**Background**

A consumer brand sells floor-care products to households with hard floors and short-pile rugs. It needs an entry-level robot vacuum cleaner, made for it under contract, for owners who want daily dust and hair picked up while they are out. The maker assembles small household appliances by hand. It has no plastic welding on the line, and its toolroom builds no unscrewing or collapsing cores.

**Goals**

- Clean unattended for 1.2 hours on a charge, at an average of 24 W.
- Travel at 0.2 m/s or more and sweep a path at least 300 mm wide.
- Give 1 kPa of suction at the fan.
- Hold at least 0.3 litre of dirt.
- Cross rug edges and door sills 8 mm high.
- Turn away from furniture and stop at stairs.
- Shine UV-A light on the floor, a feature the brand advertises. The light must go out when the cleaner is lifted off the floor.
- Let the owner empty the dirt and clear hair from the brushes without tools, and change worn brushes and the battery with one screwdriver.

**Constraints**

- 50,000 a year.
- Ex-works cost of about 45 US dollars.
- Pass under furniture with 105 mm of clear height, and drive and turn between chair legs 400 mm apart.
- Mass no more than 3.5 kg.
- 14.8 V lithium-ion supply, as in the brand's spare packs.
- Charge from the brand's 24 V, 1 A adapter (5.5 x 2.1 mm plug) and from its existing dock. The dock has an infrared beacon and two contacts, 82 mm apart and 40 mm behind the cleaner's front edge.
- Indoor use at 5 to 35 °C, among dust, hair and grit.
- IEC 60335-2-2 for the appliance and IEC 62133 for the battery.

# The design

**Flat, round and cheap**

The chair legs settle the plan. A 360 mm square has a diagonal of 509 mm and can't turn in a 400 mm gap. Even a D shape swings its square corners at 180 x 1.41 = 255 mm from the centre. A 360 mm circle turns in its own width, so the body is round.

The 105 mm furniture limit and the cost settle how it finds its way. A scanning turret about 20 mm tall on a 92 mm body makes 112 mm. I use a sprung bumper, infrared wall sensors and wheel encoders instead, and accept a random path that covers some places twice and others late.

From front to rear, the belly carries caster, lamp, battery, brushes and dustbin. The battery sits ahead of the wheel axles to balance the bin and fan behind them. Two side brushes, 212 mm apart and reaching 72 mm, sweep 2 x (106 + 72) = 356 mm, so the main rollers can stay short enough to fit between the wheels.

**Wheels that keep their grip**

At 3 kg each driven wheel may carry 15 N. A 50 mm wheel meeting an 8 mm sill needs a grip coefficient of 18.3/17 = 1.08, more than I trust on a dusty floor. A 78 mm wheel needs 23.7/31 = 0.76. Its climbing torque is 15 N x 23.7 mm = 0.36 N m.

A brushed 370-size motor drives each wheel through 12:48, 14:56 and 14:54, which is 61.7:1. That gives about 0.2 N m continuously and 0.6 N m at peak. At 67 rpm the tyre runs at 0.27 m/s. Two stages would each need nearly 8:1, and the last wheel, 110 teeth at module 0.8, would be 88 mm across, larger than the tyre. At peak the last mesh carries 0.6/0.0216 = 28 N. Over 4.8 mm of face at module 0.8, with a form factor of 0.35, that is 21 MPa for nylon against acetal. The middle mesh fares much the same: before losses it carries 14 mN m x 4/3.5 mm = 16 N, which over 3.2 mm of face at module 0.5 makes 29 MPa, against 30 MPa for the last mesh before losses. Whether the teeth last at that has to be worked out and tested.

A rigidly mounted wheel would hang free whenever a sill carried the belly. Each gearbox is therefore a trailing arm with the motor on its pivot, so the heaviest piece hardly moves. The axle has 22 mm of travel. A tension spring presses the tyre down with an estimated 8 N, less than its share of the weight, so the arm normally rests on its inner stop and the ride height stays fixed. In the last few millimetres of droop the arm presses a microswitch. The lamp's supply runs through both switches, so either hanging wheel that trips its switch puts it out without software.

**From floor to bin**

A brush head fixed 4 mm above the floor would ground on the sill. This one floats 6 mm at its front pins and 8 mm at its tail, and its guard starts with a ramp of 28 degrees. Fully lifted, the guard's lowest rigid face is 8.5 mm above the floor.

Two rollers turn against each other and throw dirt up between them. One 390-size motor drives both, which saves a motor and its switch. The trains are 9.9:1 and 7.4:1, so the 37 mm front roller turns at about 900 rpm and the 29 mm rear one at 1,200 rpm, both with tips near 1.8 m/s. The motor's 10 mN m becomes about 0.08 N m at the front roller after losses. The gears run on steel pins, the two roller gears in bronze bushes as well, and the rollers' idle ends in acetal blocks.

The fan could sit in the chassis, but then a second air joint is needed behind the filter. I put fan and filter in the bin. One joint remains, with two leaf contacts for power. The price is a bin that can't be rinsed under a tap. At the joint a soft lip round the bin's mouth lies on the head's flat back wall, which slides under it as the head floats. Behind the mouth the throat climbs to a dam 14.5 mm above the door. A flap of 0.5 mm rubber, glued along its top, hangs over the throat's end and opens toward the dirt.

The 55 mm impeller at 13,000 rpm has a tip speed of 37 m/s. Ideal pressure is 1.2 x 37² = 1.6 kPa, so it must deliver about 60 % of that.

**Edges, walls and power**

Three infrared sensors look at the floor. The front one is 164.5 mm ahead of centre and the trailing caster roller 126 mm, which leaves 38 mm, or 0.14 s, to stop at a stair. The bumper moves 3 mm, and flags on it reach the beams of two light barriers after 0.8 mm.

The run needs 24 x 1.2 = 28.8 Wh. Four 18650 cells of 2.2 Ah give 14.8 x 2.2 = 32.6 Wh. The pack is bought with protection board and thermistor. One main board holds charger, fuses, controller and motor switches. Leads end in keyed plugs at its edges, with slack where arms and head move.

**Pieces for a hand line**

At 50,000 a year moulds pay, and ABS serves most housings at low cost. Acetal and nylon go where parts slide or mesh, clear polycarbonate where the owner looks into the bin, and soft TPE into tyres, blade and flap. The tyre is moulded over its wheel. Where mould halves shut on each other, the edges lean about 3 degrees or follow the flank's taper. With no welding and no unscrewing cores, joints are mostly thread-forming screws in plain holes, with snaps, presses and a few glued parts. Foam, felt, trim and the throat's flap are die-cut, knurled pins and axles cold-headed, contacts stamped. Motors, sensors, bushes, plain pins, roller brushes and side tufts are bought.

Arms, head, bin and top are built as groups. Into the chassis go pads, sensors, caster, lamp and side drives, then arms and hoods, then the head from the belly side, held by three screwed blocks. Bumper and boards follow, the bin slides in, and six screws close the top. Side brushes and battery go on last.

For service the bin slides out at the press of a button. The guard unclips by a finger tab, and each roller then shifts sideways out of its drive and lifts out. A side brush has one screw, the battery cover two.

**Check against the brief**

- Run time and 24 W: to be tested. Rollers, fan, side brushes and lamp at full rating already take 14.4 + 8 + 3.6 + 1.5 = 27.5 W, so the average relies on lightly loaded rollers: 24 - 13.1 = 10.9 W is left for them, the wheels and the electronics. Rugs will shorten the run, and if it falls below 1.2 hours, the controller must pulse the rollers down further.
- Speed and path: met, 0.27 m/s against 0.2 and 356 mm against 300.
- Suction: to be tested.
- Dirt: to be tested. There is room for about 0.44 litre beside the filter, but only some 0.22 litre lies below the dam, and through an open throat a fuller bin would spill back. The flap hangs 15 mm and ends 2 mm below the dam's edge, so it shuts the throat. With rubber of about 4 MPa, the draught needs 8 x 4 x 0.5³/12 x 4/15⁴ MPa = 26 Pa to bend its tip 4 mm inward, little of the fan's 1 kPa. Whether it still opens against 0.3 litre of dirt, and the suction it costs, have to be tested.
- Sills: missed where one is met at an angle, otherwise to be tested. The head allows 8 mm, and so do the wheels if the tyres grip at 0.76, which has to be measured; otherwise they need a softer tread. But the small caster must climb too, and a sill met at an angle can touch a side hub, 4 mm above the floor. The hubs must end at least 5 mm higher to clear 8 mm, and room for tufts and shaft has to be worked out.
- Furniture: bumper to be tested. A wall that meets only its top edge tilts it and uses up part of the travel. How much has to be worked out, since the flags need 0.8 of the 3 mm.
- Stairs: to be tested. Nothing looks rearward, so reversing must stay on floor just crossed.
- UV light: not met yet. Lifting the cleaner lets both arms droop onto their switches, but a switch at the far end of its tolerance trips only about 0.05 mm before full droop. Tipping only the nose leaves the switches closed, so comparators on the main board watch the pulses of the three floor sensors and put the lamp out, without software, when any of them loses the floor. The height at which they trip, and whether dark rugs trip them too, have to be tested. Switches with a closer trip tolerance must replace these, whose levers already lie flat at full droop.
- Emptying, brush change and battery: met, provided that hub and cover screws, 2.2 and 2.6 mm, are ordered with the same cross recess. Hair: met for the rollers, missed for the side brushes, where hair wound under a hub needs its one screw out. The hub must clip to its shaft instead, with a grip tested on rug edges.
- Size: met, 92 mm high and 360 mm across. Soft side bristles reach further at the front corners and bend.
- Mass: met on the 3.0 kg estimate, against 3.5 kg. Whether the caster stays loaded with a full bin is to be tested.
- Supply, adapter and dock: met as to 14.8 V, the right socket, and pads 82 mm apart centred 40.5 mm behind the front edge. The beacon's code, the height of the dock's contacts, and the size and plug of the spare packs must still be asked of the brand.
- Temperature, dirt and both standards: to be tested.
- Cost: not costed. Parts, moulds and labour must be priced against 45 dollars before release. Bump navigation, brushed drive motors, the shared roller motor and ABS serve it.

The model below doesn't have the higher side hubs, their clips or the closer switches yet, and they hold up its release.

design.py (build123d, millimetres) builds the pieces and their assembly, and ends with product, the parts list, where each made piece names the folder of its shop programs. Part 1 of 4:

FILE: design.py
"""Round robot vacuum, lying on its back: the top rests on z = 0, the belly faces +z, the front is +y."""

import math
from functools import cache

from build123d import *


# Body
RADIUS, HEIGHT = 180, 92
BELLY, WALL, THIN = 80, 2.5, 2
DECK = BELLY - WALL  # inner face of the belly
ROOT = BELLY - 1  # ribs and bosses start inside the belly
DRAFT, SHUT = 0.6, 3  # degrees: usual draft, and the lean of edges along which the halves of a mould shut on each other
COVE, THIN_COVE, RIB_COVE = 1.2, 1, 0.6  # inside corners of thick walls, of thin walls, and at ribs and bosses
SEAM, RIM, RIM_R = 8, 70, 174  # the flank leans in from the top seam to the belly rim
REAR_FLAT_R, FRONT_FLAT_R, FRONT_RIM_R, FRONT_RIM = 149, 160, 170.5, 69
FLANK_END = 20.5  # the bumper takes over from here forward
WELLS = [(136.5, -90, 10), (166.5, 14, 8.4), (110, 88, 10)]  # x, y, diameter
WELL_FLOOR = 26

# Thread-forming screws: thread, length, pilot hole, clearance hole, boss
BIG, SMALL, TINY, LONG = (2.9, 9.5), (2.6, 8), (2.2, 6.5), (2.9, 13)
PILOT = {BIG: 2.3, SMALL: 2.05, TINY: 1.75}
CLEAR = {BIG: 3.3, SMALL: 3, TINY: 2.6}
BOSS = {BIG: 7, SMALL: 6.2, TINY: 5.2}

# Top shell and keys
TOP_FRONT_R, TOP_EDGE, TOP_WALL, TRIM_R, TRIM_T = 177, 5, 3, 135, 2
UNDER_TRIM, SKIRT_R, SKIRT_Z = TRIM_T + 0.1 + TOP_WALL, 170, 36
KEY_Y, KEY_BOARD_Z, KEY_SCREW_X = -16, 11.2, 43
KEYS = [(-25, 13), (0, 22), (25, 13)]  # x, diameter
KEY_BOARD, KEY_SWITCH_H, KEYPAD, KEYPAD_T, KEYPAD_Z = (96, 32), 5, (74, 26), 1, UNDER_TRIM - 1

# Bumper
BUMPER_TOP, BUMPER_RIM, BUMPER_RIM_R, BUMPER_END, BUMPER_WALL = 8.5, 72, 177.3, 24, 3
BUMP, LIP_Z, LIP_R = 3, 66, 170.8  # travel and inner lip
BUMPER_POST, BUMPER_POST_D = (66, 143), 6
BUMPER_SPRING_X, BUMPER_SPRING_Y, BUMPER_SPRING_D = 78, (130, 149), 6
BARRIER_AT, BARRIER_EAR, BARRIER_Z = (60, 121), -10, 71.5
BARRIER_SIZE, FLAG_GAP = (12.4, 6), 0.8  # the barrier's body, and how far the flag's tip rests from its beam
SIGHT_W, SIGHT_Z = 124, (41, 52)  # infrared window

# Belly fittings
CASTER_Y, CASTER_WELL_D, CASTER_FLOOR, TOWER_END = 134.5, 47, 60, 48
CASTER_D, CASTER_W, CASTER_TRAIL, STEM_D = 20, 11, 8.5, 4
CASTER_Z = HEIGHT - CASTER_D / 2
PAD_AT, PAD_SIZE, PAD_T, PAD_TAB = (41, 139.5), (30.5, 27), 0.4, 12
LAMP_Y, LAMP_SIZE, LAMP_SCREW_X, LAMP_SEAT = 101.8, (58, 13.6), 39, 69
LAMP_RISER, LAMP_EAR_T = (34.05, 35.6), 2.2
COVER_SIZE, COVER_Y, COVER_SCREW, COVER_TAB_X = (100, 50), 66.3, (44, 48), 28
PACK_WELL, PACK_ROOF, PACK_SIZE, PACK_X = (82, 40), 38, (69, 37), -5.8  # four 18650 cells, two by two
PACK_SOCKET_AT, PACK_SOCKET = (35, 77), (6.8, 12.6)  # three poles at 3 mm, snapped into the well's roof
CLIFFS = [(164.5, 90), (159.5, 21.5), (159.5, 158.5)]  # radius, bearing
CLIFF_Z, CLIFF_LENS = 76, (16, 5.6)
SIDE_AT, SIDE_DISH_R, HUB_D, HUB_Z, HUB_H = (106, 108), 51, 24, 78, 10
TUFTS, TUFT_REACH, TUFT_D, TUFT_Z, SIDE_TURN = 4, 72, 3.7, 4.6, (58, 2)
SIDE_BEARING, SIDE_EAR, SIDE_EAR_Z = 201, (20, 18), 66  # gearmotor
PORT_BEARING, PORT_W, PORT_Z, PORT_FLOOR_R, PORT_EAR = -26, 24.2, 51, 168, (161.3, 11)
PORT_T, PORT_TONGUE, PORT_RIB_X = 1.6, (13, 3.4), 4.5  # floor of a port panel, and the tongue at each of its ends
INVERTER_AT, INVERTER_SCREWS, INVERTER_Z = (62, 64), 34, 68

# Boards
BOARD_T = 1.6
MAIN_SIZE, MAIN_Y, MAIN_Z = (164, 88), 44, 27
MAIN_SCREWS = [(-60, 20), (60, 20), (-30, 66), (30, 66)]
EYE_R, EYE_W, EYE_Z, EYE_SCREW = (146, 168), 126, 52, (27, 158)
EYE_PAIRS, EYE_SOCKET_X, EYE_ROOF, EYE_SEAT, KEY_SOCKET_X = (-46, -13, 46), 12.5, 38.5, 1.2, -20
BUZZER_AT = (-8.5, 22)
SOUND_HOLES = [(BUZZER_AT[0] + 3 * u, BUZZER_AT[1] + 5 * v) for u, v in ((0, 0), (2, 0), (-2, 0), (1, 1), (-1, 1), (1, -1), (-1, -1))]
SOUND_D = 2.5
# Side-entry JST sockets on the main board, VH for battery and switch, XH for adapter, pads and drop switches, EH for the lamp, PH for the rest:
# x and y of the mouth
EDGE_X, EDGE_Y = MAIN_SIZE[0] / 2, MAIN_Y + MAIN_SIZE[1] / 2
SOCKETS = {
    "jack": (EDGE_X, 10), "fan": (EDGE_X, 21.5), "right wheel": (EDGE_X, 36), "right drop": (EDGE_X, 52), "right brush": (EDGE_X, 72),
    "switch": (-EDGE_X, 10), "roller": (-EDGE_X, 21.5), "left wheel": (-EDGE_X, 36), "left drop": (-EDGE_X, 49.5),
    "keys": (-EDGE_X, 63), "left brush": (-EDGE_X, 75.5),
    "right cliff": (68, EDGE_Y), "lamp": (57, EDGE_Y), "right bump": (46, EDGE_Y), "battery": (33, EDGE_Y), "eyes": (13, EDGE_Y),
    "pads": (-12, EDGE_Y), "front cliff": (-30, EDGE_Y), "left bump": (-46, EDGE_Y), "left cliff": (-68, EDGE_Y)}
SOCKET_Z = MAIN_Z - BOARD_T - 2.6

# Wheel modules
TYRE_D, TYRE_W, TYRE_X, LUGS, LUG_H, RIM_D = 78, 18, 141, 32, 2.6, 67
ARM_X, ARM_W, ARM_SEAM, ARM_STEP, ARM_WALL = 121, 18, 13.5, 15.5, 1.8
ARM_HALF, ARM_LOBE = 17.5, 25.5
PIVOT, DROOP, SWING = (57, 51), 23.7, 21.8  # y, z; degrees out; degrees of travel
WHEEL_STAGES = [(0.5, 12, 48), (0.5, 14, 56), (0.8, 14, 54)]  # module, pinion, wheel
SHIFT, BACKLASH = 0.3, 0.08  # pinions plus, their wheels minus; backlash in modules on each gear
SHAFTS = [sum(m * (a + b) / 2 for m, a, b in WHEEL_STAGES[:k]) for k in range(4)]
ARM_L = SHAFTS[3]
ARM_SCREWS = [(-11, 0), (21.9, -14.2), (21.9, 14.2), (ARM_L + 17.3, 20.6)]
SLEEVE_D, STUB_D, AXLE_D, AXLE_L, AXLE_HEX, BUSH_D, BUSH_L = 28, 8, 6, 30, 5, 10, 6
LEVER_PEG, LEVER_TIP, NOSE_D, PEG_END = 30, 35, 6, 2.5
SPRING_X, ANCHOR, HOOK_D = 127.6, (-35.5, 17), 5
HOOD_TOP, HOOD_SCREWS = 9.3, [(150, -50.8), (133, 81.8), (110, 75)]
# Subminiature lever switch: M2 holes 6.5 apart, trips 6.8 +/- 1.5 from their line. The arm's nose pushes the lever to 5.25 at full droop,
# so it trips in the last 3 mm of the wheel's 22
DROP_SWITCH_AT, DROP_SWITCH_Z, DROP_SWITCH_T, DROP_HOLE = (142.8, 36.2), 16, 5.8, (3.25, 1.5)
LEVER_HINGE, LEVER_PRESS, DROP_LEAD_AT = (-5.4, -3.7), 17.4, (143, 23)
DROP_PLUG_WAY = (11, 7)  # passes a JST XH plug of three poles
SLOT_IN, SLOT_MID, SLOT_OUT = 118.8, 139.6, 160.5
SLOT_TYRE, SLOT_ARM, WELL_FRONT, AXLE_NOTCH = (-45, 44), (-31, 56.5), 76, (-3, 8)

# Brush head. Its pieces are sized about its working height; on the robot's back it has sunk to its inner stops
BAY_X, BAY_Y, BAY_NOTCH = 116.5, (-49, 36.2), (103, 41.5)
BAY_ROOF, HUMP_ROOF, HUMP_Y, BAY_BACK, MOTOR_ROOF, MOTOR_HUMP_X = 36.5, 21, -3, 34.5, 18, -41
SUNK, LIFT, TAIL_LIFT = 5, 6, 8  # it floats by LIFT at its pins and by TAIL_LIFT at its tail
FRONT, REAR = (13, 73.5), (-21.5, 76)  # roller axes, y and z
FRONT_D, REAR_D, BARREL_D, FLANGE_D, CAP_D = 37, 29, 16, 24, 13  # the bristles press 0.6 into the floor when the blade rides on it
BARREL_BORE = 11  # across the flats of a hexagon
ROLLER_X = (-87.5, 94.5)
HEAD_X, HEAD_Y, HEAD_ROOF, HEAD_RIM = (-88.5, 99.5), (-48.5, 34), 54.5, 83.5
HEAD_PIVOT, HEAD_PIN_D, HEAD_PIN_X, SHOULDER_X, SHOULDER_D = (32, 62), 5, 112, 107.2, 6.8
TAIL_X, TAIL_END, TAIL_Z = (-22, -12.6), -56.5, (33, 35.5)
BLOCK_REACH, BLOCK_W, BLOCK_T, BLOCK_STEP = 6.7, 8.4, 2.2, 1.2  # the blocks that keep pins and tail in
BLOCK_AT, TAIL_BLOCK_AT = (HEAD_PIN_X, HEAD_PIVOT[0] + BLOCK_REACH), (-8, -55.2)
PIN_Z = HEAD_PIVOT[1] - SUNK
BLOCK_Z, TAIL_BLOCK_Z = PIN_Z + LIFT + HEAD_PIN_D / 2 + BLOCK_STEP, TAIL_Z[1] - SUNK + TAIL_LIFT + BLOCK_STEP
FLOAT, RUNNING = 5.1, 1.3  # degrees by which the tail can drop with the pins in, and with them out
GUARD_X, GUARD_Z, GUARD_BACK, GUARD_TAB = (-91, 113), 88, -46, (100, -49.8)
RAMP_Y, NOSE_Z, NOSE_RIM = 19, 80.2, 77.5  # the guard's front is a ramp of 28 degrees, on which sills lift the head
FRONT_WINDOW, REAR_WINDOW, RIB_W = (-0.8, 30.5), (-32.2, -10), 3.4
FRONT_RIBS, REAR_RIBS = (-45.6, 3.8, 53.2), (-22.4, 30)
LATCH_X, LATCH_W, BLADE_X, BLADE_HEEL = (-81.2, 93.5), 8.4, (-75.5, 86.5), -48.2
FLAP_X, LIP_T = (-87.5, 98.5), 0.8
BLADE_TIP, FLAP_TIP = (-31.5, 89.8), (1, 90.1)  # at work the blade's tip presses 0.2 on the floor, the flap's clears it by 0.2
FIN, FIN_BARB, BLADE_FINS, FLAP_FINS = (8, 1.5), 0.5, (8, -40.4), (9, -6.6)  # barbed fins pulled through the guard: size, and each row's count and y
PLATE_X, CASE_X = -91, -114
FIRST_MODULE, HEAD_MODULE, MESH_PLAY, ROLLER_MOTOR, MOTOR_LOBE = 0.5, 0.6, 0.05, (-22, 38), 14
ROLLER_CAN = (27.7, 46.6)  # 390 motor
PINION_T, BIG_T, SMALL_T, REAR_IDLER_T, IDLER_T, REAR_T, FRONT_T = 12, 52, 14, 38, 24, 24, 32  # a plus shift meets a minus shift in each mesh
IDLER_BEARING, PEG, SOCKET_D, IDLE_BLOCK = -65, 4.4, 10, 8
HOUSING_SCREWS, CASE_SCREWS = [(-4.5, 79), (-40.2, 78.5)], [(-40.5, 34), (-2.5, 48)]

# Dustbin
BIN_FRONT, BIN_X, BIN_KNEE, BIN_FLARE = -53.6, 116.5, -87, 36
BIN_TOP, BIN_DECK, LEDGE, DOOR_Z, DOOR_R = 8.5, 38, 77.3, 77.5, 171.5
CHAMBER_X, CHAMBER_Y = 112, (-67, -100, -152)  # front, shoulder, rear
MOUTH_X, MOUTH_Z, DAM_Z, SEAL_Y = 84, (50, 69), 63, -54  # the throat climbs from the mouth to a dam, behind which the dirt stays
DOOR_SEAL, DOOR_SEAL_SEAT = (2, 2), 1.2  # width and thickness; squeezed by 30 %
HINGE, KNUCKLE_R, KNUCKLE_W, KNUCKLES, DOOR_EDGE_X = (-163.5, 75.6), 3.5, 16, (11.5, 35), 52
DOOR_SWING = 95
POST_AT, POST_SIZE, WING_AT = (101, -60.4), (9.6, 7.8), (121, -105)
STRIP_X, STRIP_T, STRIP_SCREWS, STRIP_Y = 89, 1.8, (41, 79.5), -59.5
FILTER_X, FILTER_Y, FILTER_RIM, FILTER_Z = (-70, 87), (-72.5, -118, -142), 7.5, (45, 54)
FILTER_PEGS = [(-75.5, -84), (-75.5, -99)]
LID_SCREWS = [(-86, -84), (94, -82), (-86, -107), (94, -107)]
DECK_PANELS, PANEL_DEPTH = [(-92, -78.5), (86, 100)], 0.4
FRAME_SCREWS = [(70, -60.4), (63.6, -141.9)]
FAN_AT, FAN_Z, FAN_D, BLADES, INLET_D, IMPELLER_Z = (8, -107), 23, 55, 9, 28, 4.3
SCROLL_SCREWS = [(44, -93), (-31, -93), (42, -123)]
GRILLE_X, GRILLE_Z, GRILLE_SCREW, GRILLE_EAR_Z = 48.8, 66, (14, -168), 19
BUTTON_Y, BUTTON_SIZE, BUTTON_Z, BUTTON_TRAVEL, DISH_Z = -153.5, (26, 15), 3.5, 5, 6.5  # wide enough for a fingertip to follow it down
DISH = (44, 27)
HORN_AT = (80, -52)
CONTACT_X, CONTACT_Y, CONTACT_Z, CONTACT_W, CONTACT_T = 32, -42, 11, 8, 0.3


def flank(z):
    """Outer radius of the flank at height z."""
    return RADIUS - (RADIUS - RIM_R) * (z - SEAM) / (RIM - SEAM)


def polar(r, degrees, about=(0, 0)):
    return (about[0] + r * math.cos(math.radians(degrees)), about[1] + r * math.sin(math.radians(degrees)))


def leaning(height):
    """How far an edge on which the mould shuts leans over this height."""
    return height * math.tan(math.radians(SHUT))


def chord(r, off):
    """Half the chord of a circle, so far off its centre."""
    return math.sqrt(r * r - off * off)


def bearing(a, b):
    return math.degrees(math.atan2(b[1] - a[1], b[0] - a[0]))


def between(a, ra, b, rb, side):
    """The point at ra from a and rb from b."""
    d = math.dist(a, b)
    return polar(ra, bearing(a, b) + side * math.degrees(math.acos((ra * ra + d * d - rb * rb) / (2 * ra * d))), a)


def centres(a, b, module=HEAD_MODULE):
    return module * (a + b) / 2 + MESH_PLAY


REAR_IDLER = polar(centres(REAR_T, REAR_IDLER_T), IDLER_BEARING, REAR)
FRONT_IDLER = between(REAR_IDLER, centres(REAR_IDLER_T, IDLER_T), FRONT, centres(IDLER_T, FRONT_T), -1)
CLUSTER = between(ROLLER_MOTOR, centres(PINION_T, BIG_T, FIRST_MODULE), REAR_IDLER, centres(SMALL_T, REAR_IDLER_T), 1)
SIDE_EARS = [polar(math.hypot(*SIDE_EAR), SIDE_BEARING + s * bearing((0, 0), SIDE_EAR), SIDE_AT) for s in (1, -1)]
PORT_SCREW = polar(math.hypot(*PORT_EAR), PORT_BEARING + bearing((0, 0), PORT_EAR))
BARRIER_SCREW = (BARRIER_AT[0] + BARRIER_EAR, BARRIER_AT[1])
INVERTER_HOLES = [(INVERTER_AT[0], INVERTER_AT[1] + s * INVERTER_SCREWS / 2) for s in (1, -1)]
SIDEWAYS = Plane.YZ  # sketch in y and z, extruded along x
FACING = Plane((0, 0, 0), x_dir=(-1, 0, 0), z_dir=(0, 1, 0))  # sketch in -x and z, extruded along y


# Sketches

def outline(*corners):
    """A polygon of (x, y) or (x, y, radius) corners."""
    points, ends = [Vector(c[0], c[1]) for c in corners], []
    for k, corner in enumerate(corners):
        p = points[k]
        a, b = (points[k - 1] - p).normalized(), (points[(k + 1) % len(points)] - p).normalized()
        r, half = corner[2] if len(corner) > 2 else 0, math.radians(a.get_angle(b)) / 2
        ends.append((p + a * (r / math.tan(half)), p + (a + b).normalized() * (r / math.sin(half) - r), p + b * (r / math.tan(half))) if r else (p, None, p))
    edges = []
    for k, (start, middle, end) in enumerate(ends):
        if middle is not None:
            edges.append(Edge.make_three_point_arc(start, middle, end))
        if (ends[(k + 1) % len(ends)][0] - end).length > 1e-6:
            edges.append(Edge.make_line(end, ends[(k + 1) % len(ends)][0]))
    return upright(Face(Wire(edges)))


def upright(face):
    return face if face.normal_at().Z > 0 else -face


def arcs(*runs):
    """A closed sketch: each run is a point to draw a line to, or a pair (through, to) for an arc."""
    here, edges = runs[0], []
    for run in [*runs[1:], runs[0]]:
        curved = isinstance(run[0], tuple)
        to = run[1] if curved else run
        if math.dist(here, to) > 1e-6:
            edges.append(Edge.make_three_point_arc(here, *run) if curved else Edge.make_line(here, to))
        here = to
    return upright(Face(Wire(edges)))


def rect(x0, x1, y0, y1, r=0):
    return outline((x0, y0, r), (x1, y0, r), (x1, y1, r), (x0, y1, r))


def box(at, w, h, r=0):
    return rect(at[0] - w / 2, at[0] + w / 2, at[1] - h / 2, at[1] + h / 2, r)


def disc(d, at=(0, 0)):
    return Pos(at[0], at[1]) * Face(Wire.make_circle(d / 2))


def link(a, ra, b, rb):
    """Two circles and their common tangents."""
    way, lean = bearing(a, b), math.degrees(math.acos((ra - rb) / math.dist(a, b)))
    return arcs(polar(ra, way + lean, a), (polar(ra, way + 180, a), polar(ra, way - lean, a)),
                polar(rb, way - lean, b), (polar(rb, way, b), polar(rb, way + lean, b)))


def oblong(at, length, width, turn=0):
    return link(polar((width - length) / 2, turn, at), width / 2, polar((length - width) / 2, turn, at), width / 2)


def regular(sides, across_flats):
    return outline(*[polar(across_flats / 2 / math.cos(math.pi / sides), (k + 0.5) * 360 / sides) for k in range(sides)])


def merged(first, *others):
    return upright(first.fuse(*others).clean().faces()[0])


def grown(face, by, kind=Kind.INTERSECTION):
    return upright(Face(face.outer_wire().offset_2d(by, kind=kind)))


def symmetric(*right):
    """An outline from the corners of its right half."""
    return outline(*right, *[(-c[0], *c[1:]) for c in reversed(right)])


def pair(*items):
    """Sketches or points, and their mirror images on the left."""
    return [*items, *[(-i[0], *i[1:]) if isinstance(i, tuple) else upright(i.mirror(Plane.YZ)) for i in items]]


def teeth(module, count, shift=0.0):
    """Involute spur gear of 20 degrees, one tooth on +x."""
    pitch = module * count / 2
    base, root, tip = pitch * math.cos(math.radians(20)), pitch + module * (shift - 1.25), pitch + module * (shift + 1)
    involute = lambda r: math.tan(math.acos(base / r)) - math.acos(base / r)
    half = lambda r: math.degrees((math.pi / 2 + 2 * shift * math.tan(math.radians(20)) - BACKLASH) / count + involute(pitch) - involute(max(r, base)))
    foot, runs = max(base, root), []
    waist = foot + 0.45 * (tip - foot)
    for k in range(count):
        at = lambda r, side: polar(r, k * 360 / count + side * half(r))
        runs += [at(root, -1), at(foot, -1), (at(waist, -1), at(tip, -1)), at(tip, 1), (at(waist, 1), at(foot, 1)), at(root, 1)]
    return arcs(*runs)


def bent(path, t, r):
    """Section of a strip of thickness t that lies to the left of a path, with inner bend radius r."""
    points, near, far = [Vector(*p) for p in path], [], []
    ways = [(b - a).normalized() for a, b in zip(points, points[1:])]
    for k, p in enumerate(points):
        a, b = ways[max(k - 1, 0)], ways[min(k, len(ways) - 1)]
        turn, side = a.cross(b).Z, Vector(-(a + b).Y, (a + b).X) * (t / (1 + a.dot(b)))
        near.append((p.X, p.Y, abs(turn) > 1e-6 and r + t * (turn > 0)))
        far.append((p.X + side.X, p.Y + side.Y, abs(turn) > 1e-6 and r + t * (turn < 0)))
    return outline(*near, *reversed(far))


# Features

def prism(sketch, z0, z1, draft=DRAFT, on=Plane.XY):
    """The sketch at z0, extruded to z1 and narrowing that way by the draft."""
    solid = Solid.extrude(Pos(0, 0, z0) * sketch, (0, 0, z1 - z0))
    if draft:
        solid = solid.draft([f for f in solid.faces() if abs(f.normal_at().Z) < 0.01], Plane((0, 0, z0), z_dir=(0, 0, z1 - z0)), draft)
    return on.location * solid


def rounded(sketch, z0, z1, r, draft=DRAFT, on=Plane.XY):
    """A prism whose edges at z1 are rounded."""
    solid = prism(sketch, z0, z1, draft)
    return on.location * solid.fillet(r, [e for e in solid.edges() if level(z1)(e)])


def turned(*corners):
    """A section of (radius, z) corners, revolved about z."""
    return Solid.revolve(Plane((0, 0, 0), x_dir=(0, -1, 0), z_dir=(-1, 0, 0)).location * outline(*corners), 360, Axis.Z)


def pad(sketches, z0, z1, draft=DRAFT, on=Plane.XY, mode=Mode.ADD):
    add([prism(s, z0, z1, draft, on) for s in (sketches if isinstance(sketches, list) else [sketches])], mode=mode)


def pocket(sketches, z0, z1, draft=DRAFT, on=Plane.XY):
    pad(sketches, z0, z1, draft, on, Mode.SUBTRACT)


def slab(sketches, z0, z1, on=Plane.XY):
    pad(sketches, z0, z1, 0, on)


def cut(sketches, z0, z1, on=Plane.XY):
    pad(sketches, z0, z1, 0, on, Mode.SUBTRACT)


def trim(sketch, z0, z1, draft=0, on=Plane.XY):
    pad(sketch, z0, z1, draft, on, Mode.INTERSECT)


def level(*heights, axis="Z"):
    """Picks the edges that lie flat at one of these heights."""
    return lambda edge: any(all(abs(getattr(edge @ t, axis) - z) < 0.01 for t in (0, 0.3, 1)) for z in heights)


def through(*points):
    """Picks the edges that pass one of these points."""
    return lambda edge: any(edge.bounding_box().center().sub(p).length < edge.length and edge.distance_to(p) < 0.7 for p in points)


def cove(r, *picks):
    """Rounds those of the picked edges that are sharp inside corners."""
    sides, corners = {}, []
    for face in faces():
        for edge in face.edges():
            sides.setdefault(edge, []).append(face)
    for edge, both in sides.items():
        if len(both) == 2 and any(pick(edge) for pick in picks):
            a, b = (face.normal_at(edge @ 0.5) for face in both)
            if a.cross(b).dot(edge % 0.5) < -0.5:
                corners.append(edge)
    fillet(corners, r)


def discs(d, points):
    return [disc(d, p) for p in points]


def pilots(points, screw, mouth, floor, on=Plane.XY):
    """Pilot holes with a lead-in, for a thread-forming screw."""
    r, way = PILOT[screw] / 2, math.copysign(1, floor - mouth)
    hole = turned((0, mouth), (r + 0.35, mouth), (r, mouth + 0.4 * way), (r - abs(floor - mouth) * math.tan(math.radians(DRAFT)), floor), (0, floor))
    add([on.location * Pos(p[0], p[1]) * hole for p in points], mode=Mode.SUBTRACT)


def seats(points, d, mouth, floor, draft=0.8, on=Plane.XY):
    """Seats for pins and bushes: straight at the floor."""
    r, way = d / 2, math.copysign(1, floor - mouth)
    wide = r + (abs(floor - mouth) - 3) * math.tan(math.radians(draft))
    hole = turned((0, mouth), (wide + 0.3, mouth), (wide, mouth + 0.3 * way), (r, floor - 2.9 * way), (r, floor), (0, floor))
    add([on.location * Pos(p[0], p[1]) * hole for p in points], mode=Mode.SUBTRACT)


def mirrored(piece, about):
    with BuildPart() as p:
        add(piece.mirror(about))
    return p.part


# Chassis

def chassis_form(inset, front_end=SEAM, lean=DRAFT):
    """The belly with its bevels and the rear flanks, set in from the outside; the step between rear and front leans by so much."""
    top, z = SEAM - inset, BELLY - inset
    rear = turned((0, top), (flank(top) - inset, top), (RIM_R - 0.93 * inset, RIM - 0.7 * inset, 3 - inset), (REAR_FLAT_R - 0.2 * inset, z), (0, z))
    edge = FRONT_RIM_R - 0.85 * inset
    front = turned((0, front_end), (edge + (FRONT_RIM - front_end) / 80, front_end),
                   (edge - 0.04, FRONT_RIM + 3.3 - 0.55 * inset), (FRONT_FLAT_R - 0.3 * inset, z), (0, z))
    split = FLANK_END + 0.8 * inset
    return (rear & prism(rect(-200, 200, -200, split), BELLY + 1, 0)).fuse(front & prism(rect(-200, 200, split, 200), BELLY + 1, 0, -lean))


def bin_plan(x, front, flare=0.0):
    """Plan of the bin and its bay: straight sides at x, then flared out to the flank, so far outside the bin."""
    angle = math.radians(BIN_FLARE)
    knee = BIN_KNEE + (flare - (x - BIN_X) * math.cos(angle)) / math.sin(angle)
    tip = polar(60, BIN_FLARE - 90, (x, knee))
    return symmetric((x, front), (x, knee), tip, (tip[0], -200))


def wheel_well():
    return outline((SLOT_IN, SLOT_TYRE[0]), (SLOT_OUT, SLOT_TYRE[0], 2), (SLOT_OUT, SLOT_TYRE[1], 2),
                   (SLOT_MID, SLOT_TYRE[1]), (SLOT_MID, WELL_FRONT, 2), (SLOT_IN, WELL_FRONT))


def bay_form(wall, top):
    """The brush bay with its hump, which is deeper over the motor: the hollow, or so far outside it. The hump's front leans for the lead's window."""
    (back, front), roof = BAY_Y, BAY_ROOF - wall
    round_out, round_in = (COVE + wall, 0) if wall else (0, COVE + WALL)
    steps = []
    for end, hump in ((BAY_X, HUMP_ROOF - wall), (MOTOR_HUMP_X, MOTOR_ROOF - wall)):
        section = outline((back - 5, top), (back - 5, hump), (HUMP_Y + wall - leaning(BAY_ROOF - hump), hump, round_out),
                          (HUMP_Y + wall - leaning(wall), roof, round_in), (front + 5, roof), (front + 5, top))
        plan = rect(-BAY_X - wall, end + wall, back - 0.65 * wall, front + wall)
        steps.append(prism(section, -130, 130, 0, SIDEWAYS) & prism(plan, top, 0))
    return steps[0].fuse(steps[1]).clean()


def bay_mouth(front):
    """Section of the bay's opening toward the bin, as far forward as front; its rear edge leans."""
    back = BAY_Y[0] - 2
    return outline((back, BAY_BACK), (front, BAY_BACK), (front, BELLY + 1), (back - leaning(BELLY + 1 - BAY_BACK), BELLY + 1))


def bay_notches():
    return pair(rect(BAY_NOTCH[0], BAY_X, BAY_Y[1] - 2, BAY_NOTCH[1]))


def at_cliffs(length, width, r, out=0):
    return [Rot(0, 0, way) * box((radius + out, 0), width, length, r) for radius, way in CLIFFS]


def belly_hollows():
    """Bays, wells and recesses that open to the belly."""
    out = BELLY + 1
    return [
        bay_form(0, out),
        *[prism(s, out, BLOCK_Z) for s in bay_notches()],
        *[prism(s, BLOCK_Z, out, -SHUT) for s in pair(rect(BAY_X - 2, SLOT_IN + 2, *AXLE_NOTCH))],
        prism(rect(TAIL_X[0] - 1.5, TAIL_BLOCK_AT[0] + 5.5, BAY_Y[0] - 12.5, BAY_Y[0] + 5), TAIL_Z[0] - SUNK, out, -SHUT),
        prism(bay_mouth(BAY_Y[0] + 5), -130, 130, 0, SIDEWAYS) & prism(rect(-BAY_X, BAY_X, -70, 0), out, 0),
        prism(box((0, COVER_Y), *PACK_WELL, 2), out, PACK_ROOF),
        prism(box((0, COVER_Y), COVER_SIZE[0] + 0.8, COVER_SIZE[1] + 0.8, 7), out, BELLY - THIN, 0),
        prism(box((0, COVER_Y - COVER_SIZE[1] / 2), 20, 5), out, BELLY - 1.2, 0),
        prism(disc(CASTER_WELL_D, (0, CASTER_Y)), out, CASTER_FLOOR),
        *[prism(s, out, BELLY - 1.2, 0) for s in pair(disc(2 * SIDE_DISH_R, SIDE_AT))],
        *[prism(s, out, HUB_Z - 0.7, 0) for s in pair(disc(HUB_D + 3, SIDE_AT))],
        *[prism(disc(d, (s * x, y)), out, WELL_FLOOR + WALL) for x, y, d in WELLS for s in (1, -1)],
        *[prism(s, out, CLIFF_Z, 2) for s in at_cliffs(19, 11, 1, 1)],
        *[prism(s, out, BELLY - 0.8, 0) for s in pair(disc(4.5, (127.5, -39)), disc(2.6, (LAMP_SCREW_X, LAMP_Y)))],
    ]


def port_openings():
    return [prism(s, PORT_Z + 0.2, 0, -DRAFT) for s in pair(Rot(0, 0, PORT_BEARING) * box((RADIUS - 2, 0), 14, PORT_W + 0.4))]


def port_ribs(root, end):
    """Two ribs at each port, slotted at their ends for the panel's tongue."""
    way, turn = math.copysign(1, end - root), Rot(0, 0, PORT_BEARING)
    pad(pair(*[turn * rect(PORT_FLOOR_R - 5, flank(max(end, SEAM)) - 1.5, x - 0.9, x + 0.9) for x in (PORT_RIB_X, -PORT_RIB_X)]), root, end)
    slot = turn * box((PORT_FLOOR_R - PORT_T / 2, 0), PORT_T + 0.15, PORT_TONGUE[0])
    pocket(pair(slot), end - way * (PORT_TONGUE[1] + 0.1), end + way, -3)


def make_chassis():
    spring_y, barrier = BUMPER_SPRING_Y[0], pair(BARRIER_SCREW)
    with BuildPart() as p:
        # Inner face of the belly, into which the walls run out with a radius
        slab(disc(2 * RADIUS + 20), DECK, ROOT)
        # Walls of the bin bay, which the belly overhangs as rails
        pad(bin_plan(BIN_X + 6.4, BAY_Y[0] + 0.6, 4.3), ROOT, SEAM)
        pocket(bin_plan(BIN_X + 3.5, BAY_Y[0] - 2.4, 1.4), ROOT + 1, 0, -DRAFT)
        cut(rect(-BAY_X, BAY_X, -60, -40), 0, CONTACT_Z + 2)
        # Brush bay with its hump for the motor, wheel wells up to the pivot, battery well, caster well and tower
        add(bay_form(WALL, ROOT))
        pad(pair(grown(wheel_well(), 2.7), rect(BAY_X + 1, BIN_X + 6.4, BAY_Y[0] - 1, SLOT_TYRE[0] - 1)), ROOT, PIVOT[1])
        pad(pair(rect(BAY_X - 0.4, SLOT_IN + 0.3, BAY_Y[0] + 1, BAY_NOTCH[1] + 1)), PIVOT[1] + 1, HOOD_TOP + 2.2)
        pad(box((0, COVER_Y), PACK_WELL[0] + 4.4, PACK_WELL[1] + 4.4, 4.2), ROOT, PACK_ROOF - THIN)
        pad(disc(CASTER_WELL_D + 4.2, (0, CASTER_Y)), ROOT, CASTER_FLOOR - WALL)
        pad(disc(9, (0, CASTER_Y)), CASTER_FLOOR - 1, TOWER_END)
        hump, beside = HUMP_ROOF - WALL, (BAY_Y[0] + HUMP_Y) / 2
        cove(COVE, level(DECK, BAY_ROOF - WALL, CASTER_FLOOR - WALL),
             through((BAY_X, beside, hump), (-BAY_X, beside, MOTOR_ROOF - WALL), (0, BAY_Y[0], hump), (-100, BAY_Y[0], MOTOR_ROOF - WALL),
                     *pair((SLOT_MID + 2.6, SLOT_TYRE[1] + 2.6, RIM), (BIN_X + 6.4, SLOT_TYRE[0] - 2.6, RIM))))
        # Backing of the recesses, screw wells, and seats of the head's blocks
        slab([rect(-52.5, 52.5, BAY_Y[1], COVER_Y + 27.3, 7), *pair(disc(2 * SIDE_DISH_R + 4, SIDE_AT))], ROOT, DECK - 1.4)
        pad([disc(d + 3.8, (s * x, y)) for x, y, d in WELLS for s in (1, -1)], ROOT, WELL_FLOOR)
        cove(COVE, level(DECK - 1.4))
        slab(pair(disc(HUB_D + 7, SIDE_AT)), ROOT, HUB_Z - 3)
        pad([*at_cliffs(22.4, 10.8, 2), *pair(rect(SLOT_MID + 7.2, SLOT_OUT - 7.5, SLOT_TYRE[1] + 2, SLOT_TYRE[1] + 5.5))], ROOT, FRONT_RIM + 0.5)
        pad([grown(notch, 2.4) for notch in bay_notches()], ROOT, BLOCK_Z - WALL)
        pad(discs(BOSS[SMALL] + 0.4, pair(BLOCK_AT)), BLOCK_Z - 1, BLOCK_Z - 9.5)
        # The middle screw wells are tied to the flank
        pad(pair(rect(WELLS[1][0], RADIUS + 2, WELLS[1][1] - 1.6, WELLS[1][1] + 1.6)), ROOT, WELL_FLOOR + 2)
        # Hollows of the wheel wells, with saddles and spring posts
        pocket(pair(wheel_well()), BELLY + 1, 0, -DRAFT)
        for s in (1, -1):
            cut(disc(SLEEVE_D + 0.3, PIVOT), s * (ARM_X - 7), s * ARM_X, SIDEWAYS)
            cut(disc(STUB_D + 0.3, PIVOT), s * (SLOT_MID - 1), s * (SLOT_MID + 4), SIDEWAYS)
        pad(pair(disc(HOOK_D + 1.3, (SPRING_X, ANCHOR[0]))), ROOT, HOOD_TOP + 3.2)
        pad(pair(rect(SPRING_X - 1.5, SPRING_X + 1.5, SLOT_TYRE[0] - 1.5, ANCHOR[0])), ROOT, PIVOT[1])
        pad(pair(rect(SPRING_X - 1.2, SPRING_X + 1.2, SLOT_TYRE[0] + 0.6, ANCHOR[0])), PIVOT[1], ANCHOR[1] + 5)
        # Bumper posts and spring seats
        pad(discs(9, pair(BUMPER_POST)), ROOT, LIP_Z + THIN + 0.2)
        slab(discs(BUMPER_POST_D, pair(BUMPER_POST)), LIP_Z + 3, LIP_Z - 0.3)
        pad(pair(rect(BUMPER_SPRING_X - 5.2, BUMPER_SPRING_X + 5.2, spring_y - 2.8, spring_y + 3)), ROOT, LIP_Z - 8)
        pocket(pair(box((BUMPER_SPRING_X, spring_y + 3), BUMPER_SPRING_D + 0.5, 6)), LIP_Z - 9, ROOT + 1)
        # Notched ribs that seat the light barriers and keep them from turning about their screws
        notch = (BARRIER_AT[0] + BARRIER_SIZE[0] / 2 - 2, BARRIER_AT[1])
        pad(pair(box(notch, 1.8, BARRIER_SIZE[1] + 4)), ROOT, BARRIER_Z - 2.5)
        pocket(pair(box(notch, 3, BARRIER_SIZE[1] + 0.15)), BARRIER_Z, BARRIER_Z - 3, -DRAFT)
        # Fork in which the roller motor's lead is tied
        pad([box((-60, 9 + s * 2.5), 6, 1.8) for s in (1, -1)], BAY_ROOF - 1, MAIN_Z + 1.5)
        # Stiffening ribs
        pad([rect(-58.9, -57.1, BAY_Y[1] + 1, 112), *pair(rect(PACK_WELL[0] / 2 + 1, 50, 65.4, 67.2), rect(BIN_X + 5, RADIUS, -58.9, -57.1))], ROOT, 52)
        pad([rect(-76, -PACK_WELL[0] / 2 - 1, 65.5, 67.1), *pair(rect(75.2, 76.8, BAY_Y[1] + 1, 80), rect(SLOT_MID + 2, 160, 72.2, 73.8)),
             rect(-50, 50, 113.2, 114.8)], ROOT, 68)
        pad(pair(rect(19.2, 20.8, 16, BAY_Y[1] + 1.5), rect(39.2, 40.8, 16, BAY_Y[1] + 1.5)), BAY_ROOF - 1, MAIN_Z + 3)
        port_ribs(ROOT, PORT_Z + 0.3)
        # Screw bosses: points, screw, root, seat
        bosses = [
            (pair(*HOOD_SCREWS), BIG, ROOT, PIVOT[1]), (pair(*SIDE_EARS), SMALL, ROOT, SIDE_EAR_Z), (pair(PORT_SCREW), SMALL, ROOT - 6, PORT_Z),
            (pair((LAMP_SCREW_X, LAMP_Y)), SMALL, ROOT, LAMP_SEAT + LAMP_EAR_T), (pair(EYE_SCREW), SMALL, ROOT - 2, EYE_Z), (barrier, TINY, ROOT, BARRIER_Z),
            (INVERTER_HOLES, SMALL, ROOT, INVERTER_Z), (MAIN_SCREWS[:2], SMALL, BAY_ROOF - 1, MAIN_Z), (MAIN_SCREWS[2:], SMALL, PACK_ROOF - 0.5, MAIN_Z),
            (pair((CONTACT_X, CONTACT_Y)), TINY, HUMP_ROOF - 1, CONTACT_Z)]
        for points, screw, root, seat in bosses:
            pad(discs(BOSS[screw] + 0.4, points), root + 6 * (root > RIM), seat)
        pad(pair(*[box((x, y - math.copysign(2.4, y)), BOSS[BIG] - 0.6, 4) for x, y in HOOD_SCREWS[:2]]), ROOT, PIVOT[1])
        pad(discs(BOSS[SMALL] + 0.6, pair(COVER_SCREW)), ROOT, BELLY - 12)
        pad(pair(box((CONTACT_X, CONTACT_Y + 4.6), 6, 1.6)), HUMP_ROOF - 1, CONTACT_Z - 1)
        cove(RIB_COVE, lambda edge: edge.is_closed and level(DECK, DECK - 1.4, BAY_ROOF - WALL, PACK_ROOF - THIN, hump)(edge))
        add(chassis_form(1, 0), mode=Mode.INTERSECT)
        # Skin
        add(chassis_form(0, FRONT_RIM).cut(chassis_form(WALL, 0), prism(bin_plan(BIN_X + 1, BAY_Y[0] - 2, 1), DECK - 1, BELLY + 1, 0),
            prism(bin_plan(BIN_X + 3.5, BAY_Y[0] - 2.4, 1.4), DECK - 0.01, 0, -DRAFT)))
        pad(at_cliffs(20, 10, 1, 0.4), CLIFF_Z - 3.6, CLIFF_Z, 2)
        # The bay's side walls end in a leaning edge
        for s in (1, -1):
            add(prism(bay_mouth(BAY_Y[0]), s * (BAY_X - 1), s * (BIN_X + 5), 0, SIDEWAYS) & prism(disc(2 * RADIUS), BAY_BACK, BELLY, 0))
        add(belly_hollows(), mode=Mode.SUBTRACT)
        cove(COVE, level(BAY_ROOF, HUMP_ROOF, MOTOR_ROOF, PACK_ROOF, CASTER_FLOOR),
             through(*pair((BAY_X - 0.3, BAY_Y[1] - 0.3, PIVOT[1]), (BAY_X - 0.6, BAY_Y[0] + 0.6, MAIN_Z), (BIN_X + 4, BAY_Y[0] - 1.8, MAIN_Z))))
        # Stops of the bin's rails and the battery
        pad(pair(rect(BIN_X + 1.1, BIN_X + 4.5, BIN_FRONT - 0.9, BAY_Y[0] - 1.5)), DECK + 0.5, LEDGE - 3.5)
        pad([rect(PACK_X + PACK_SIZE[0] / 2 + 0.1, PACK_WELL[0] / 2 + 1, COVER_Y - 5, COVER_Y - 3),
             *[box((PACK_X + u * 22, COVER_Y + v * (PACK_SIZE[1] / 2 + 1.2)), 1.8, 2.4) for u in (1, -1) for v in (1, -1)]], PACK_ROOF - 1, 66)
        # Upright slots for the brush head's pins, open to the belly, and the post beside its tail
        guide, slot = SHOULDER_X + 0.1, (HEAD_PIVOT[0] - HEAD_PIN_D / 2 + 0.1, HEAD_PIVOT[0] + HEAD_PIN_D / 2 - 0.1)
        pad(pair(rect(guide, BAY_X + 0.5, slot[0] - 2.2, slot[0]), rect(guide, guide + 2.6, slot[1], BAY_Y[1] + 1)), BAY_ROOF - 0.5, BLOCK_Z)
        pad(pair(rect(guide + 0.2, guide + 2.4, slot[0] - 1, slot[1] + 1)), BAY_ROOF - 0.5, PIN_Z - HEAD_PIN_D / 2)
        post, foot = box(TAIL_BLOCK_AT, 2 * BLOCK_REACH - HEAD_PIN_D - 0.2, 7, 0.8), TAIL_Z[0] - SUNK
        pad(post, foot, TAIL_BLOCK_Z)
        pad([post, box((TAIL_BLOCK_AT[0], BAY_Y[0] - 2.6), 6.4, 3)], foot, foot - 5)
        pocket(disc(4, TAIL_BLOCK_AT), foot - 5, foot + 1.5)
        # Radii at the wheel wells, the rear screw wells and the slots' guides
        at_wells = [(SLOT_OUT + 2.6, -17, RIM + 1.3), (SLOT_IN, WELL_FRONT, RIM), (BAY_X - 0.3, BAY_Y[1] + 2.1, PIN_Z - 12),
                    *[(SPRING_X + s * 1.4, SLOT_TYRE[0], RIM) for s in (1, -1)], (WELLS[0][0] - 6.8, WELLS[0][1], DECK - 3.7)]
        at_guides = [(BAY_X - 0.3, slot[0] - 2.1), (BAY_X - 0.3, slot[0]), (guide + 2.3, slot[0]), (guide + 2.4, BAY_Y[1] - 0.3)]
        cove(RIB_COVE, through(*pair(*at_wells, *[(x, y, PIN_Z - 12) for x, y in at_guides])))
        # Openings
        pocket(pair(outline((SLOT_IN, SLOT_ARM[0]), (SLOT_MID, SLOT_ARM[0]), (SLOT_MID, SLOT_TYRE[0]), (SLOT_OUT, SLOT_TYRE[0], 2), (SLOT_OUT, SLOT_TYRE[1], 2),
                            (SLOT_MID, SLOT_TYRE[1]), (SLOT_MID, SLOT_ARM[1]), (SLOT_IN, SLOT_ARM[1]))), BELLY + 1, RIM - 2, -DRAFT)
        add(port_openings(), mode=Mode.SUBTRACT)
        pocket(at_cliffs(18.2, 7.2, 2), FRONT_RIM, CLIFF_Z - THIN)
        cut([oblong(polar(radius, way), CLIFF_LENS[0] + 0.2, CLIFF_LENS[1] + 0.2, way + 90) for radius, way in CLIFFS], CLIFF_Z - 3, CLIFF_Z + 1)
        cut([box((0, LAMP_Y), LAMP_SIZE[0] + 0.4, LAMP_SIZE[1] + 0.4), *pair(disc(9.4, SIDE_AT))], HUB_Z - 4, BELLY + 1)
        # Relief for what is left of the lamp window's gate
        cut(box((0, LAMP_Y + LAMP_SIZE[1] / 2), 5, 1.6), DECK - 1, DECK + 1.4)
        cut(pair(*[box((PAD_AT[0], PAD_AT[1] + s * (PAD_SIZE[1] / 2 + 0.3)), PAD_TAB + 0.6, 1.6) for s in (1, -1)]), DECK - 1, BELLY + 1)
        cut(pair(box((COVER_TAB_X, COVER_Y + COVER_SIZE[1] / 2), 11, 5.6)), DECK - 3, BELLY - 1.7)
        cut(disc(STEM_D + 0.2, (0, CASTER_Y)), TOWER_END - 1, CASTER_FLOOR + 1)
        cut([disc(CLEAR[BIG], (s * x, y)) for x, y, d in WELLS for s in (1, -1)], WELL_FLOOR - 1, WELL_FLOOR + 4)
        cut(box(PACK_SOCKET_AT, PACK_SOCKET[0] + 0.2, PACK_SOCKET[1] + 0.2), PACK_ROOF - 3, PACK_ROOF + 1)
        pocket(rect(-36, -24, HUMP_Y - 4, HUMP_Y + 4), HUMP_ROOF - 3, BAY_ROOF - WALL - 0.5)
        for points, screw, root, seat in bosses:
            pilots(points, screw, seat, min(root - 1.5, seat + 10 * PILOT[screw]))
        pilots(pair(BUMPER_POST), SMALL, LIP_Z - 0.3, DECK)
        pilots(pair(COVER_SCREW), SMALL, BELLY - THIN, BELLY - 10.5)
        pilots(pair(BLOCK_AT), SMALL, BLOCK_Z, BLOCK_Z - 7.5)
        pilots([TAIL_BLOCK_AT], SMALL, TAIL_BLOCK_Z, TAIL_BLOCK_Z - 8)
    return p.part


# Top shell, trim and keys

def top_form(inset, end):
    half = lambda r: turned((0, inset), (r - 0.15 - inset, inset, TOP_EDGE - inset), (r - inset + (end - SEAM) / 50, end), (0, end))
    return half(TOP_FRONT_R).fuse(half(RADIUS) & prism(rect(-200, 200, -200, FLANK_END - 0.6 - inset), end, -1))


def make_top_shell():
    wells, under = pair(*[w[:2] for w in WELLS]), UNDER_TRIM
    with BuildPart() as p:
        add(top_form(0, SEAM))
        add(top_form(TOP_WALL, SEAM + 1), mode=Mode.SUBTRACT)
        # Seat of the trim, finger dish round the bin's button
        slab([disc(2 * TRIM_R + 5), rect(-DISH[0] / 2, DISH[0] / 2, BUTTON_Y, 5 - TRIM_R)], 1, under)
        pad(box((0, BUTTON_Y), DISH[0] + 4, DISH[1] + 4, 9), 1, DISH_Z)
        # Rails that the bin slides on
        pad([rect(x - 0.8, x + 0.8, -chord(168, x), HORN_AT[1] + 2) for x in (-HORN_AT[0], -48, 48, HORN_AT[0])], 1, BIN_TOP - 0.15)
        # Ramps that hold the bin's button down from its hole to the rim
        ramp = prism(outline((BUTTON_Y, 3), (BUTTON_Y, DISH_Z), (BUTTON_Y - 12, DISH_Z), (2.8 - RADIUS, SEAM), (2 - RADIUS, SEAM), (2 - RADIUS, 3)),
                     -20, 20, 0, SIDEWAYS)
        add([ramp & prism(rib, 2, SEAM + 1) for rib in pair(rect(6, 7.8, -RADIUS, BUTTON_Y - 1))])
        # Ribs, low over the bin and the boards, deep in the nose
        pad([*[box((0, y), 224, 1.6) for y in (-75, -118)], box((0, 60), 190, 1.6), *[rect(x - 0.8, x + 0.8, 10, 100) for x in (-45, 0, 45)]], 1, 7.8)
        pad([*[box((0, y), 2 * chord(SKIRT_R, y), 1.8) for y in (100, 132)],
             *[rect(x - 0.85, x + 0.85, 100, chord(SKIRT_R, x)) for x in (-90, -45, 0, 45, 90)]], 1, 13)
        # Skirt behind the bumper
        skirt = turned((SKIRT_R - 1.2, 1), (SKIRT_R + 1.2, 1), (SKIRT_R + 0.8, SKIRT_Z), (SKIRT_R - 0.8, SKIRT_Z))
        add(skirt & prism(rect(-200, 200, 56, 200), 0, SKIRT_Z + 1))
        pad([Rot(0, 0, way) * rect(RADIUS - 9, flank(SEAM + 3) - WALL - 0.2, -0.8, 0.8) for way in (-10, -37, 190, 217)], 1.5, SEAM + 3)
        port_ribs(1.5, SEAM - 0.1)
        pad(discs(BOSS[BIG], wells), 1, WELL_FLOOR)
        pad(discs(BOSS[TINY], pair((KEY_SCREW_X, KEY_Y))), 2, KEY_BOARD_Z)
        cut(disc(2 * TRIM_R + 0.6), -1, TRIM_T + 0.1)
        cut(box((0, KEY_Y), KEYPAD[0] + 0.5, KEYPAD[1] + 0.5, 4), KEYPAD_Z, under)
        pocket(box((0, BUTTON_Y), *DISH, 7), -1, 4.2, 10)
        cut([box((0, BUTTON_Y), BUTTON_SIZE[0] + 0.8, BUTTON_SIZE[1] + 0.6, 2), *[disc(d + 0.6, (x, KEY_Y)) for x, d in KEYS]], 0, 7)
        cut(disc(15, BUZZER_AT), 0, under)
        pilots(wells, BIG, WELL_FLOOR, TOP_WALL + 0.5)
        pilots(pair((KEY_SCREW_X, KEY_Y)), TINY, KEY_BOARD_Z, under - 0.4)
    return p.part


def make_top_trim():
    with BuildPart() as p:
        with BuildSketch():
            Circle(TRIM_R)
            for x, d in KEYS:
                with Locations((x, KEY_Y)):
                    Circle(d / 2 + 0.5, mode=Mode.SUBTRACT)
            with Locations(*SOUND_HOLES):
                Circle(SOUND_D / 2, mode=Mode.SUBTRACT)
        extrude(amount=TRIM_T)
    return p.part


def make_keypad():
    under = KEYPAD_Z
    with BuildPart() as p:
        slab(box((0, 0), *KEYPAD, 4), under, under + KEYPAD_T)
        pad([disc(d, (x, 0)) for x, d in KEYS], under, 0.6, 2)
        slab([disc(3.4, (x, 0)) for x, d in KEYS], under, KEY_BOARD_Z - KEY_SWITCH_H - 0.4)
        pad(discs(3.6, pair((33, 9), (33, -9))), under + 0.5, KEY_BOARD_Z, 2)
    return p.part


# Bumper

def bumper_r(z):
    return RADIUS - (RADIUS - BUMPER_RIM_R) * (z - BUMPER_TOP) / (BUMPER_RIM - BUMPER_TOP)


def bumper_band(outer, inner, z0, z1):
    return turned((bumper_r(z0) - inner, z0), (bumper_r(z0) - outer, z0), (bumper_r(z1) - outer, z1), (bumper_r(z1) - inner, z1))


def sight():
    return prism(rect(-SIGHT_W / 2, SIGHT_W / 2, *SIGHT_Z, 2), 158, RADIUS + 20, 0, FACING)

def make_bumper():
    lip, seat, inner = LIP_Z + THIN, BUMPER_SPRING_Y[1], bumper_r(LIP_Z) - BUMPER_WALL
    ahead = rect(-200, 200, BUMPER_END, 200)
    with BuildPart() as p:
        add(turned((RADIUS - BUMPER_WALL, BUMPER_TOP), (RADIUS, BUMPER_TOP), (BUMPER_RIM_R, BUMPER_RIM, 1),
                   (inner + 0.1, BUMPER_RIM), (inner, lip), (LIP_R, lip), (LIP_R, LIP_Z), (inner, LIP_Z)))
        add(prism(ahead, lip, 0).fuse(prism(ahead, lip, BUMPER_RIM + 1)), mode=Mode.INTERSECT)
        # Tabs with slots, spring seats and flags
        slab(pair(outline((58, 136), (84, 136), (84, 151), (58, 163))), LIP_Z, lip)
        pad(pair(rect(BUMPER_SPRING_X - 5, BUMPER_SPRING_X + 5, seat - 3, seat + 2.2)), LIP_Z, LIP_Z - 7)
        pocket(pair(box((BUMPER_SPRING_X, seat - 3), BUMPER_SPRING_D + 0.5, 6)), LIP_Z - 8, LIP_Z)
        pad(pair(rect(BARRIER_AT[0] - 0.9, BARRIER_AT[0] + 0.9, BARRIER_AT[1] + FLAG_GAP, 138)), lip, LIP_Z - 6)
        cut(pair(box((BUMPER_POST[0], BUMPER_POST[1] + BUMP / 2), BUMPER_POST_D + 0.7, BUMPER_POST_D + BUMP + 0.1, 2.6)), LIP_Z - 1, lip + 1)
        # The lip widens toward the tabs, where a knock on an end bends it most
        root, edge = LIP_R + 1, LIP_R - 5.6
        slab(pair(arcs(polar(root, 25), (polar(root, 45), polar(root, 62)), polar(edge, 62), (polar(edge, 45), polar(edge, 30)))), LIP_Z, lip)
        # Skids on the chassis' rim and ribs under the top, which keep the ends level
        slab(pair(Rot(0, 0, 32) * rect(edge + 0.6, LIP_R + 1.5, -4, 4, 1)), LIP_Z, FRONT_RIM - 0.3)
        ribs = pair(Rot(0, 0, 12) * rect(173.4, RADIUS + 2, -1.4, 1.4))
        add([bumper_band(1.5, 8, BUMPER_TOP, LIP_Z + 0.5) & prism(rib, LIP_Z + 1, 0) for rib in ribs])
        add(sight(), mode=Mode.SUBTRACT)
    return p.part


def make_bumper_window():
    with BuildPart() as p:
        add(bumper_band(0.2, BUMPER_WALL + 0.2, SIGHT_Z[0] - 1, SIGHT_Z[1] + 1))
        trim(rect(-SIGHT_W / 2 + 0.1, SIGHT_W / 2 - 0.1, SIGHT_Z[0] + 0.1, SIGHT_Z[1] - 0.1, 2), 150, RADIUS + 1, 0, FACING)
        flange = bumper_band(BUMPER_WALL + 0.1, BUMPER_WALL + 1.3, SIGHT_Z[0] - 2.5, SIGHT_Z[1] + 2.5)
        add(flange & prism(rect(-SIGHT_W / 2 - 2.5, SIGHT_W / 2 + 2.5, SIGHT_Z[0] - 2, SIGHT_Z[1] + 2, 3), 150, RADIUS, 0, FACING))
    return p.part


# Port panels: z points out of the flank from the niche's floor, y toward the belly

PORT_MID = (SEAM + PORT_Z) / 2


def port_rim(y):
    return flank(PORT_MID + y) - PORT_FLOOR_R - 0.6


def beyond_port_rim():
    return prism(outline((-40, port_rim(-40)), (40, port_rim(40)), (40, 30), (-40, 30)), -40, 40, 0, SIDEWAYS)


def port_tongue_ways():
    """The room over each tongue, where the end wall leans the other way."""
    half = (PORT_Z - SEAM) / 2
    return [prism(box((0, 0.1 + s * (half + 5.55)), 30, 12), 14, 0) & prism(box((0, 0.1 + s * half), PORT_TONGUE[0] + 0.3, 11), 0, 14, -SHUT)
            for s in (1, -1)]


def port_panel(side, opening):
    half, floor = (PORT_Z - SEAM) / 2, PORT_T
    with BuildPart() as p:
        pad(rect(-PORT_W / 2, PORT_W / 2, 0.1 - half, half + 0.1, 1.5), 13, -floor)
        add(rounded(box((0, 0.1), PORT_W - 3.2, 2 * half - 3.6, 1.2), 13.1, 0, floor / 2), mode=Mode.SUBTRACT)
        # Tongues in the ribs of chassis and top shell take the push of plug and finger
        slab(box((0, 0.1), PORT_TONGUE[0], 2 * (half + PORT_TONGUE[1]), 1), 0, -floor)
        add([beyond_port_rim(), *port_tongue_ways()], mode=Mode.SUBTRACT)
        # Slotted foot
        ear, ear_z = side * PORT_EAR[1], PORT_EAR[0] - PORT_FLOOR_R
        pad(rect(ear - 4.2, ear + 4.2, half - 1.9, half + 0.05), -0.2, ear_z - 3)
        cut(link((-ear, ear_z), CLEAR[SMALL] / 2, (-ear, ear_z - 5), CLEAR[SMALL] / 2 + 0.1), half - 3, half + 1, FACING)
        cut(opening, -floor - 1, 1)
    return p.part


def make_switch_panel():
    return port_panel(-1, box((0, 0), 12.9, 19.2))  # snap-in rocker, 19 x 13 cut-out


def make_socket_panel():
    return port_panel(1, disc(8.2))  # M8 panel socket, 5.5 x 2.1


# Belly fittings

def make_battery_cover():
    screws = pair((COVER_SCREW[0], COVER_SCREW[1] - COVER_Y))
    with BuildPart() as p:
        with BuildSketch():
            RectangleRounded(*COVER_SIZE, 6.6)
        extrude(amount=THIN)
        # Tabs that hook under the belly
        slab(pair(box((COVER_TAB_X, COVER_SIZE[1] / 2 - 1), 10, 1.6)), 0.5, -1.2)
        slab(pair(box((COVER_TAB_X, COVER_SIZE[1] / 2 + 0.1), 10, 3.8)), -1.3, 0.1)
        cut(box((0, 0.5), 57, 32, 2), THIN - 0.3, THIN + 1)
        cut(discs(6.4, screws), THIN - 0.8, THIN + 1)
        cut(discs(CLEAR[SMALL], screws), -1, THIN)
    return p.part


PACK_PAD = (56, 30, 4)


def make_battery_pad():
    with BuildPart() as p:
        with BuildSketch():
            RectangleRounded(PACK_PAD[0], PACK_PAD[1], 3)
        extrude(amount=PACK_PAD[2])
    return p.part


PAD_REACH = PAD_SIZE[1] / 2 + PAD_T
PAD_PATH = [(4 - PAD_REACH, -WALL), (-PAD_REACH + 0.1, -WALL), (-PAD_REACH + 0.1, 0), (PAD_REACH - 0.1, 0), (PAD_REACH - 0.1, -WALL), (PAD_REACH - 4, -WALL)]


def charging_pad(path):
    with BuildPart() as p:
        with BuildSketch():
            RectangleRounded(PAD_SIZE[0], PAD_SIZE[1] - 0.4, 6)
        extrude(amount=PAD_T)
        slab(bent(path, PAD_T, PAD_T), -PAD_TAB / 2, PAD_TAB / 2, SIDEWAYS)
    return p.part


def make_charging_pad():
    return charging_pad(PAD_PATH)


def lamp_ear_ways():
    return [prism(s, LAMP_SEAT + LAMP_EAR_T - DECK, 1, -SHUT) for s in pair(rect(LAMP_RISER[1] - 0.1, LAMP_SCREW_X + 6, -7, 7))]


def make_lamp_window():
    (length, width), foot = LAMP_SIZE, LAMP_SEAT - DECK
    with BuildPart() as p:
        slab(box((0, 0), length, width), 0, WALL)
        cut(box((0, 0), length - 3.2, width - 3.2), -1, 0.8)
        # Ledges, pockets for the tube's caps, and ears that the reflector's screws clamp
        pad(pair(rect(length / 2 - 1.6, LAMP_RISER[1], -5.3, 5.3)), 0, -4.4)
        pad(pair(rect(LAMP_RISER[0], LAMP_RISER[1] + 0.2, -5.3, 5.3)), 0, foot)
        slab(pair(rect(LAMP_RISER[0] + 0.5, LAMP_SCREW_X + 4, -5.1, 5.1, 1)), foot, foot + LAMP_EAR_T)
        pocket(pair(rect(26, LAMP_RISER[0] + 0.1, -3.65, 3.65)), foot, -1.5)
        add(lamp_ear_ways(), mode=Mode.SUBTRACT)
        cut(discs(CLEAR[SMALL], pair((LAMP_SCREW_X, 0))), foot, 0)
        # Prisms
        with Locations((0, 0, WALL)), GridLocations(2.7, 3, 20, 4):
            add(prism(box((0, 0), 2.5, 2.8), 0, 0.45, 50))
    return p.part


REFLECTOR_T, REFLECTOR_L, REFLECTOR_W = 0.5, 56, 8
REFLECTOR_PATH = [polar(6.5, 180 + 72, (-REFLECTOR_W / 2, 0)), (-REFLECTOR_W / 2, 0), (REFLECTOR_W / 2, 0), polar(6.5, -72, (REFLECTOR_W / 2, 0))]


def make_reflector():
    with BuildPart() as p:
        slab(box((0, 0), 2 * LAMP_SCREW_X + 8, REFLECTOR_W - 1, 1.5), 0, REFLECTOR_T)
        slab(bent(REFLECTOR_PATH, REFLECTOR_T, REFLECTOR_T), -REFLECTOR_L / 2 + 2, REFLECTOR_L / 2 - 2, SIDEWAYS)
        cut(discs(CLEAR[SMALL], pair((LAMP_SCREW_X, 0))), -1, 1)
    return p.part


# Caster

def caster_dome(inset):
    r, neck = CASTER_WELL_D / 2 - 1 - inset, BELLY - 1 - inset / 2
    rings = [Pos(0, 0, neck) * Wire.make_circle(r - 0.2), Pos(0, CASTER_TRAIL, CASTER_Z + 4.5 - inset) * Wire.make_circle(12.5 - inset / 2)]
    return prism(disc(2 * r - 0.4), neck, CASTER_FLOOR + 3 - inset, -DRAFT).fuse(Solid.make_loft(rings, ruled=True))
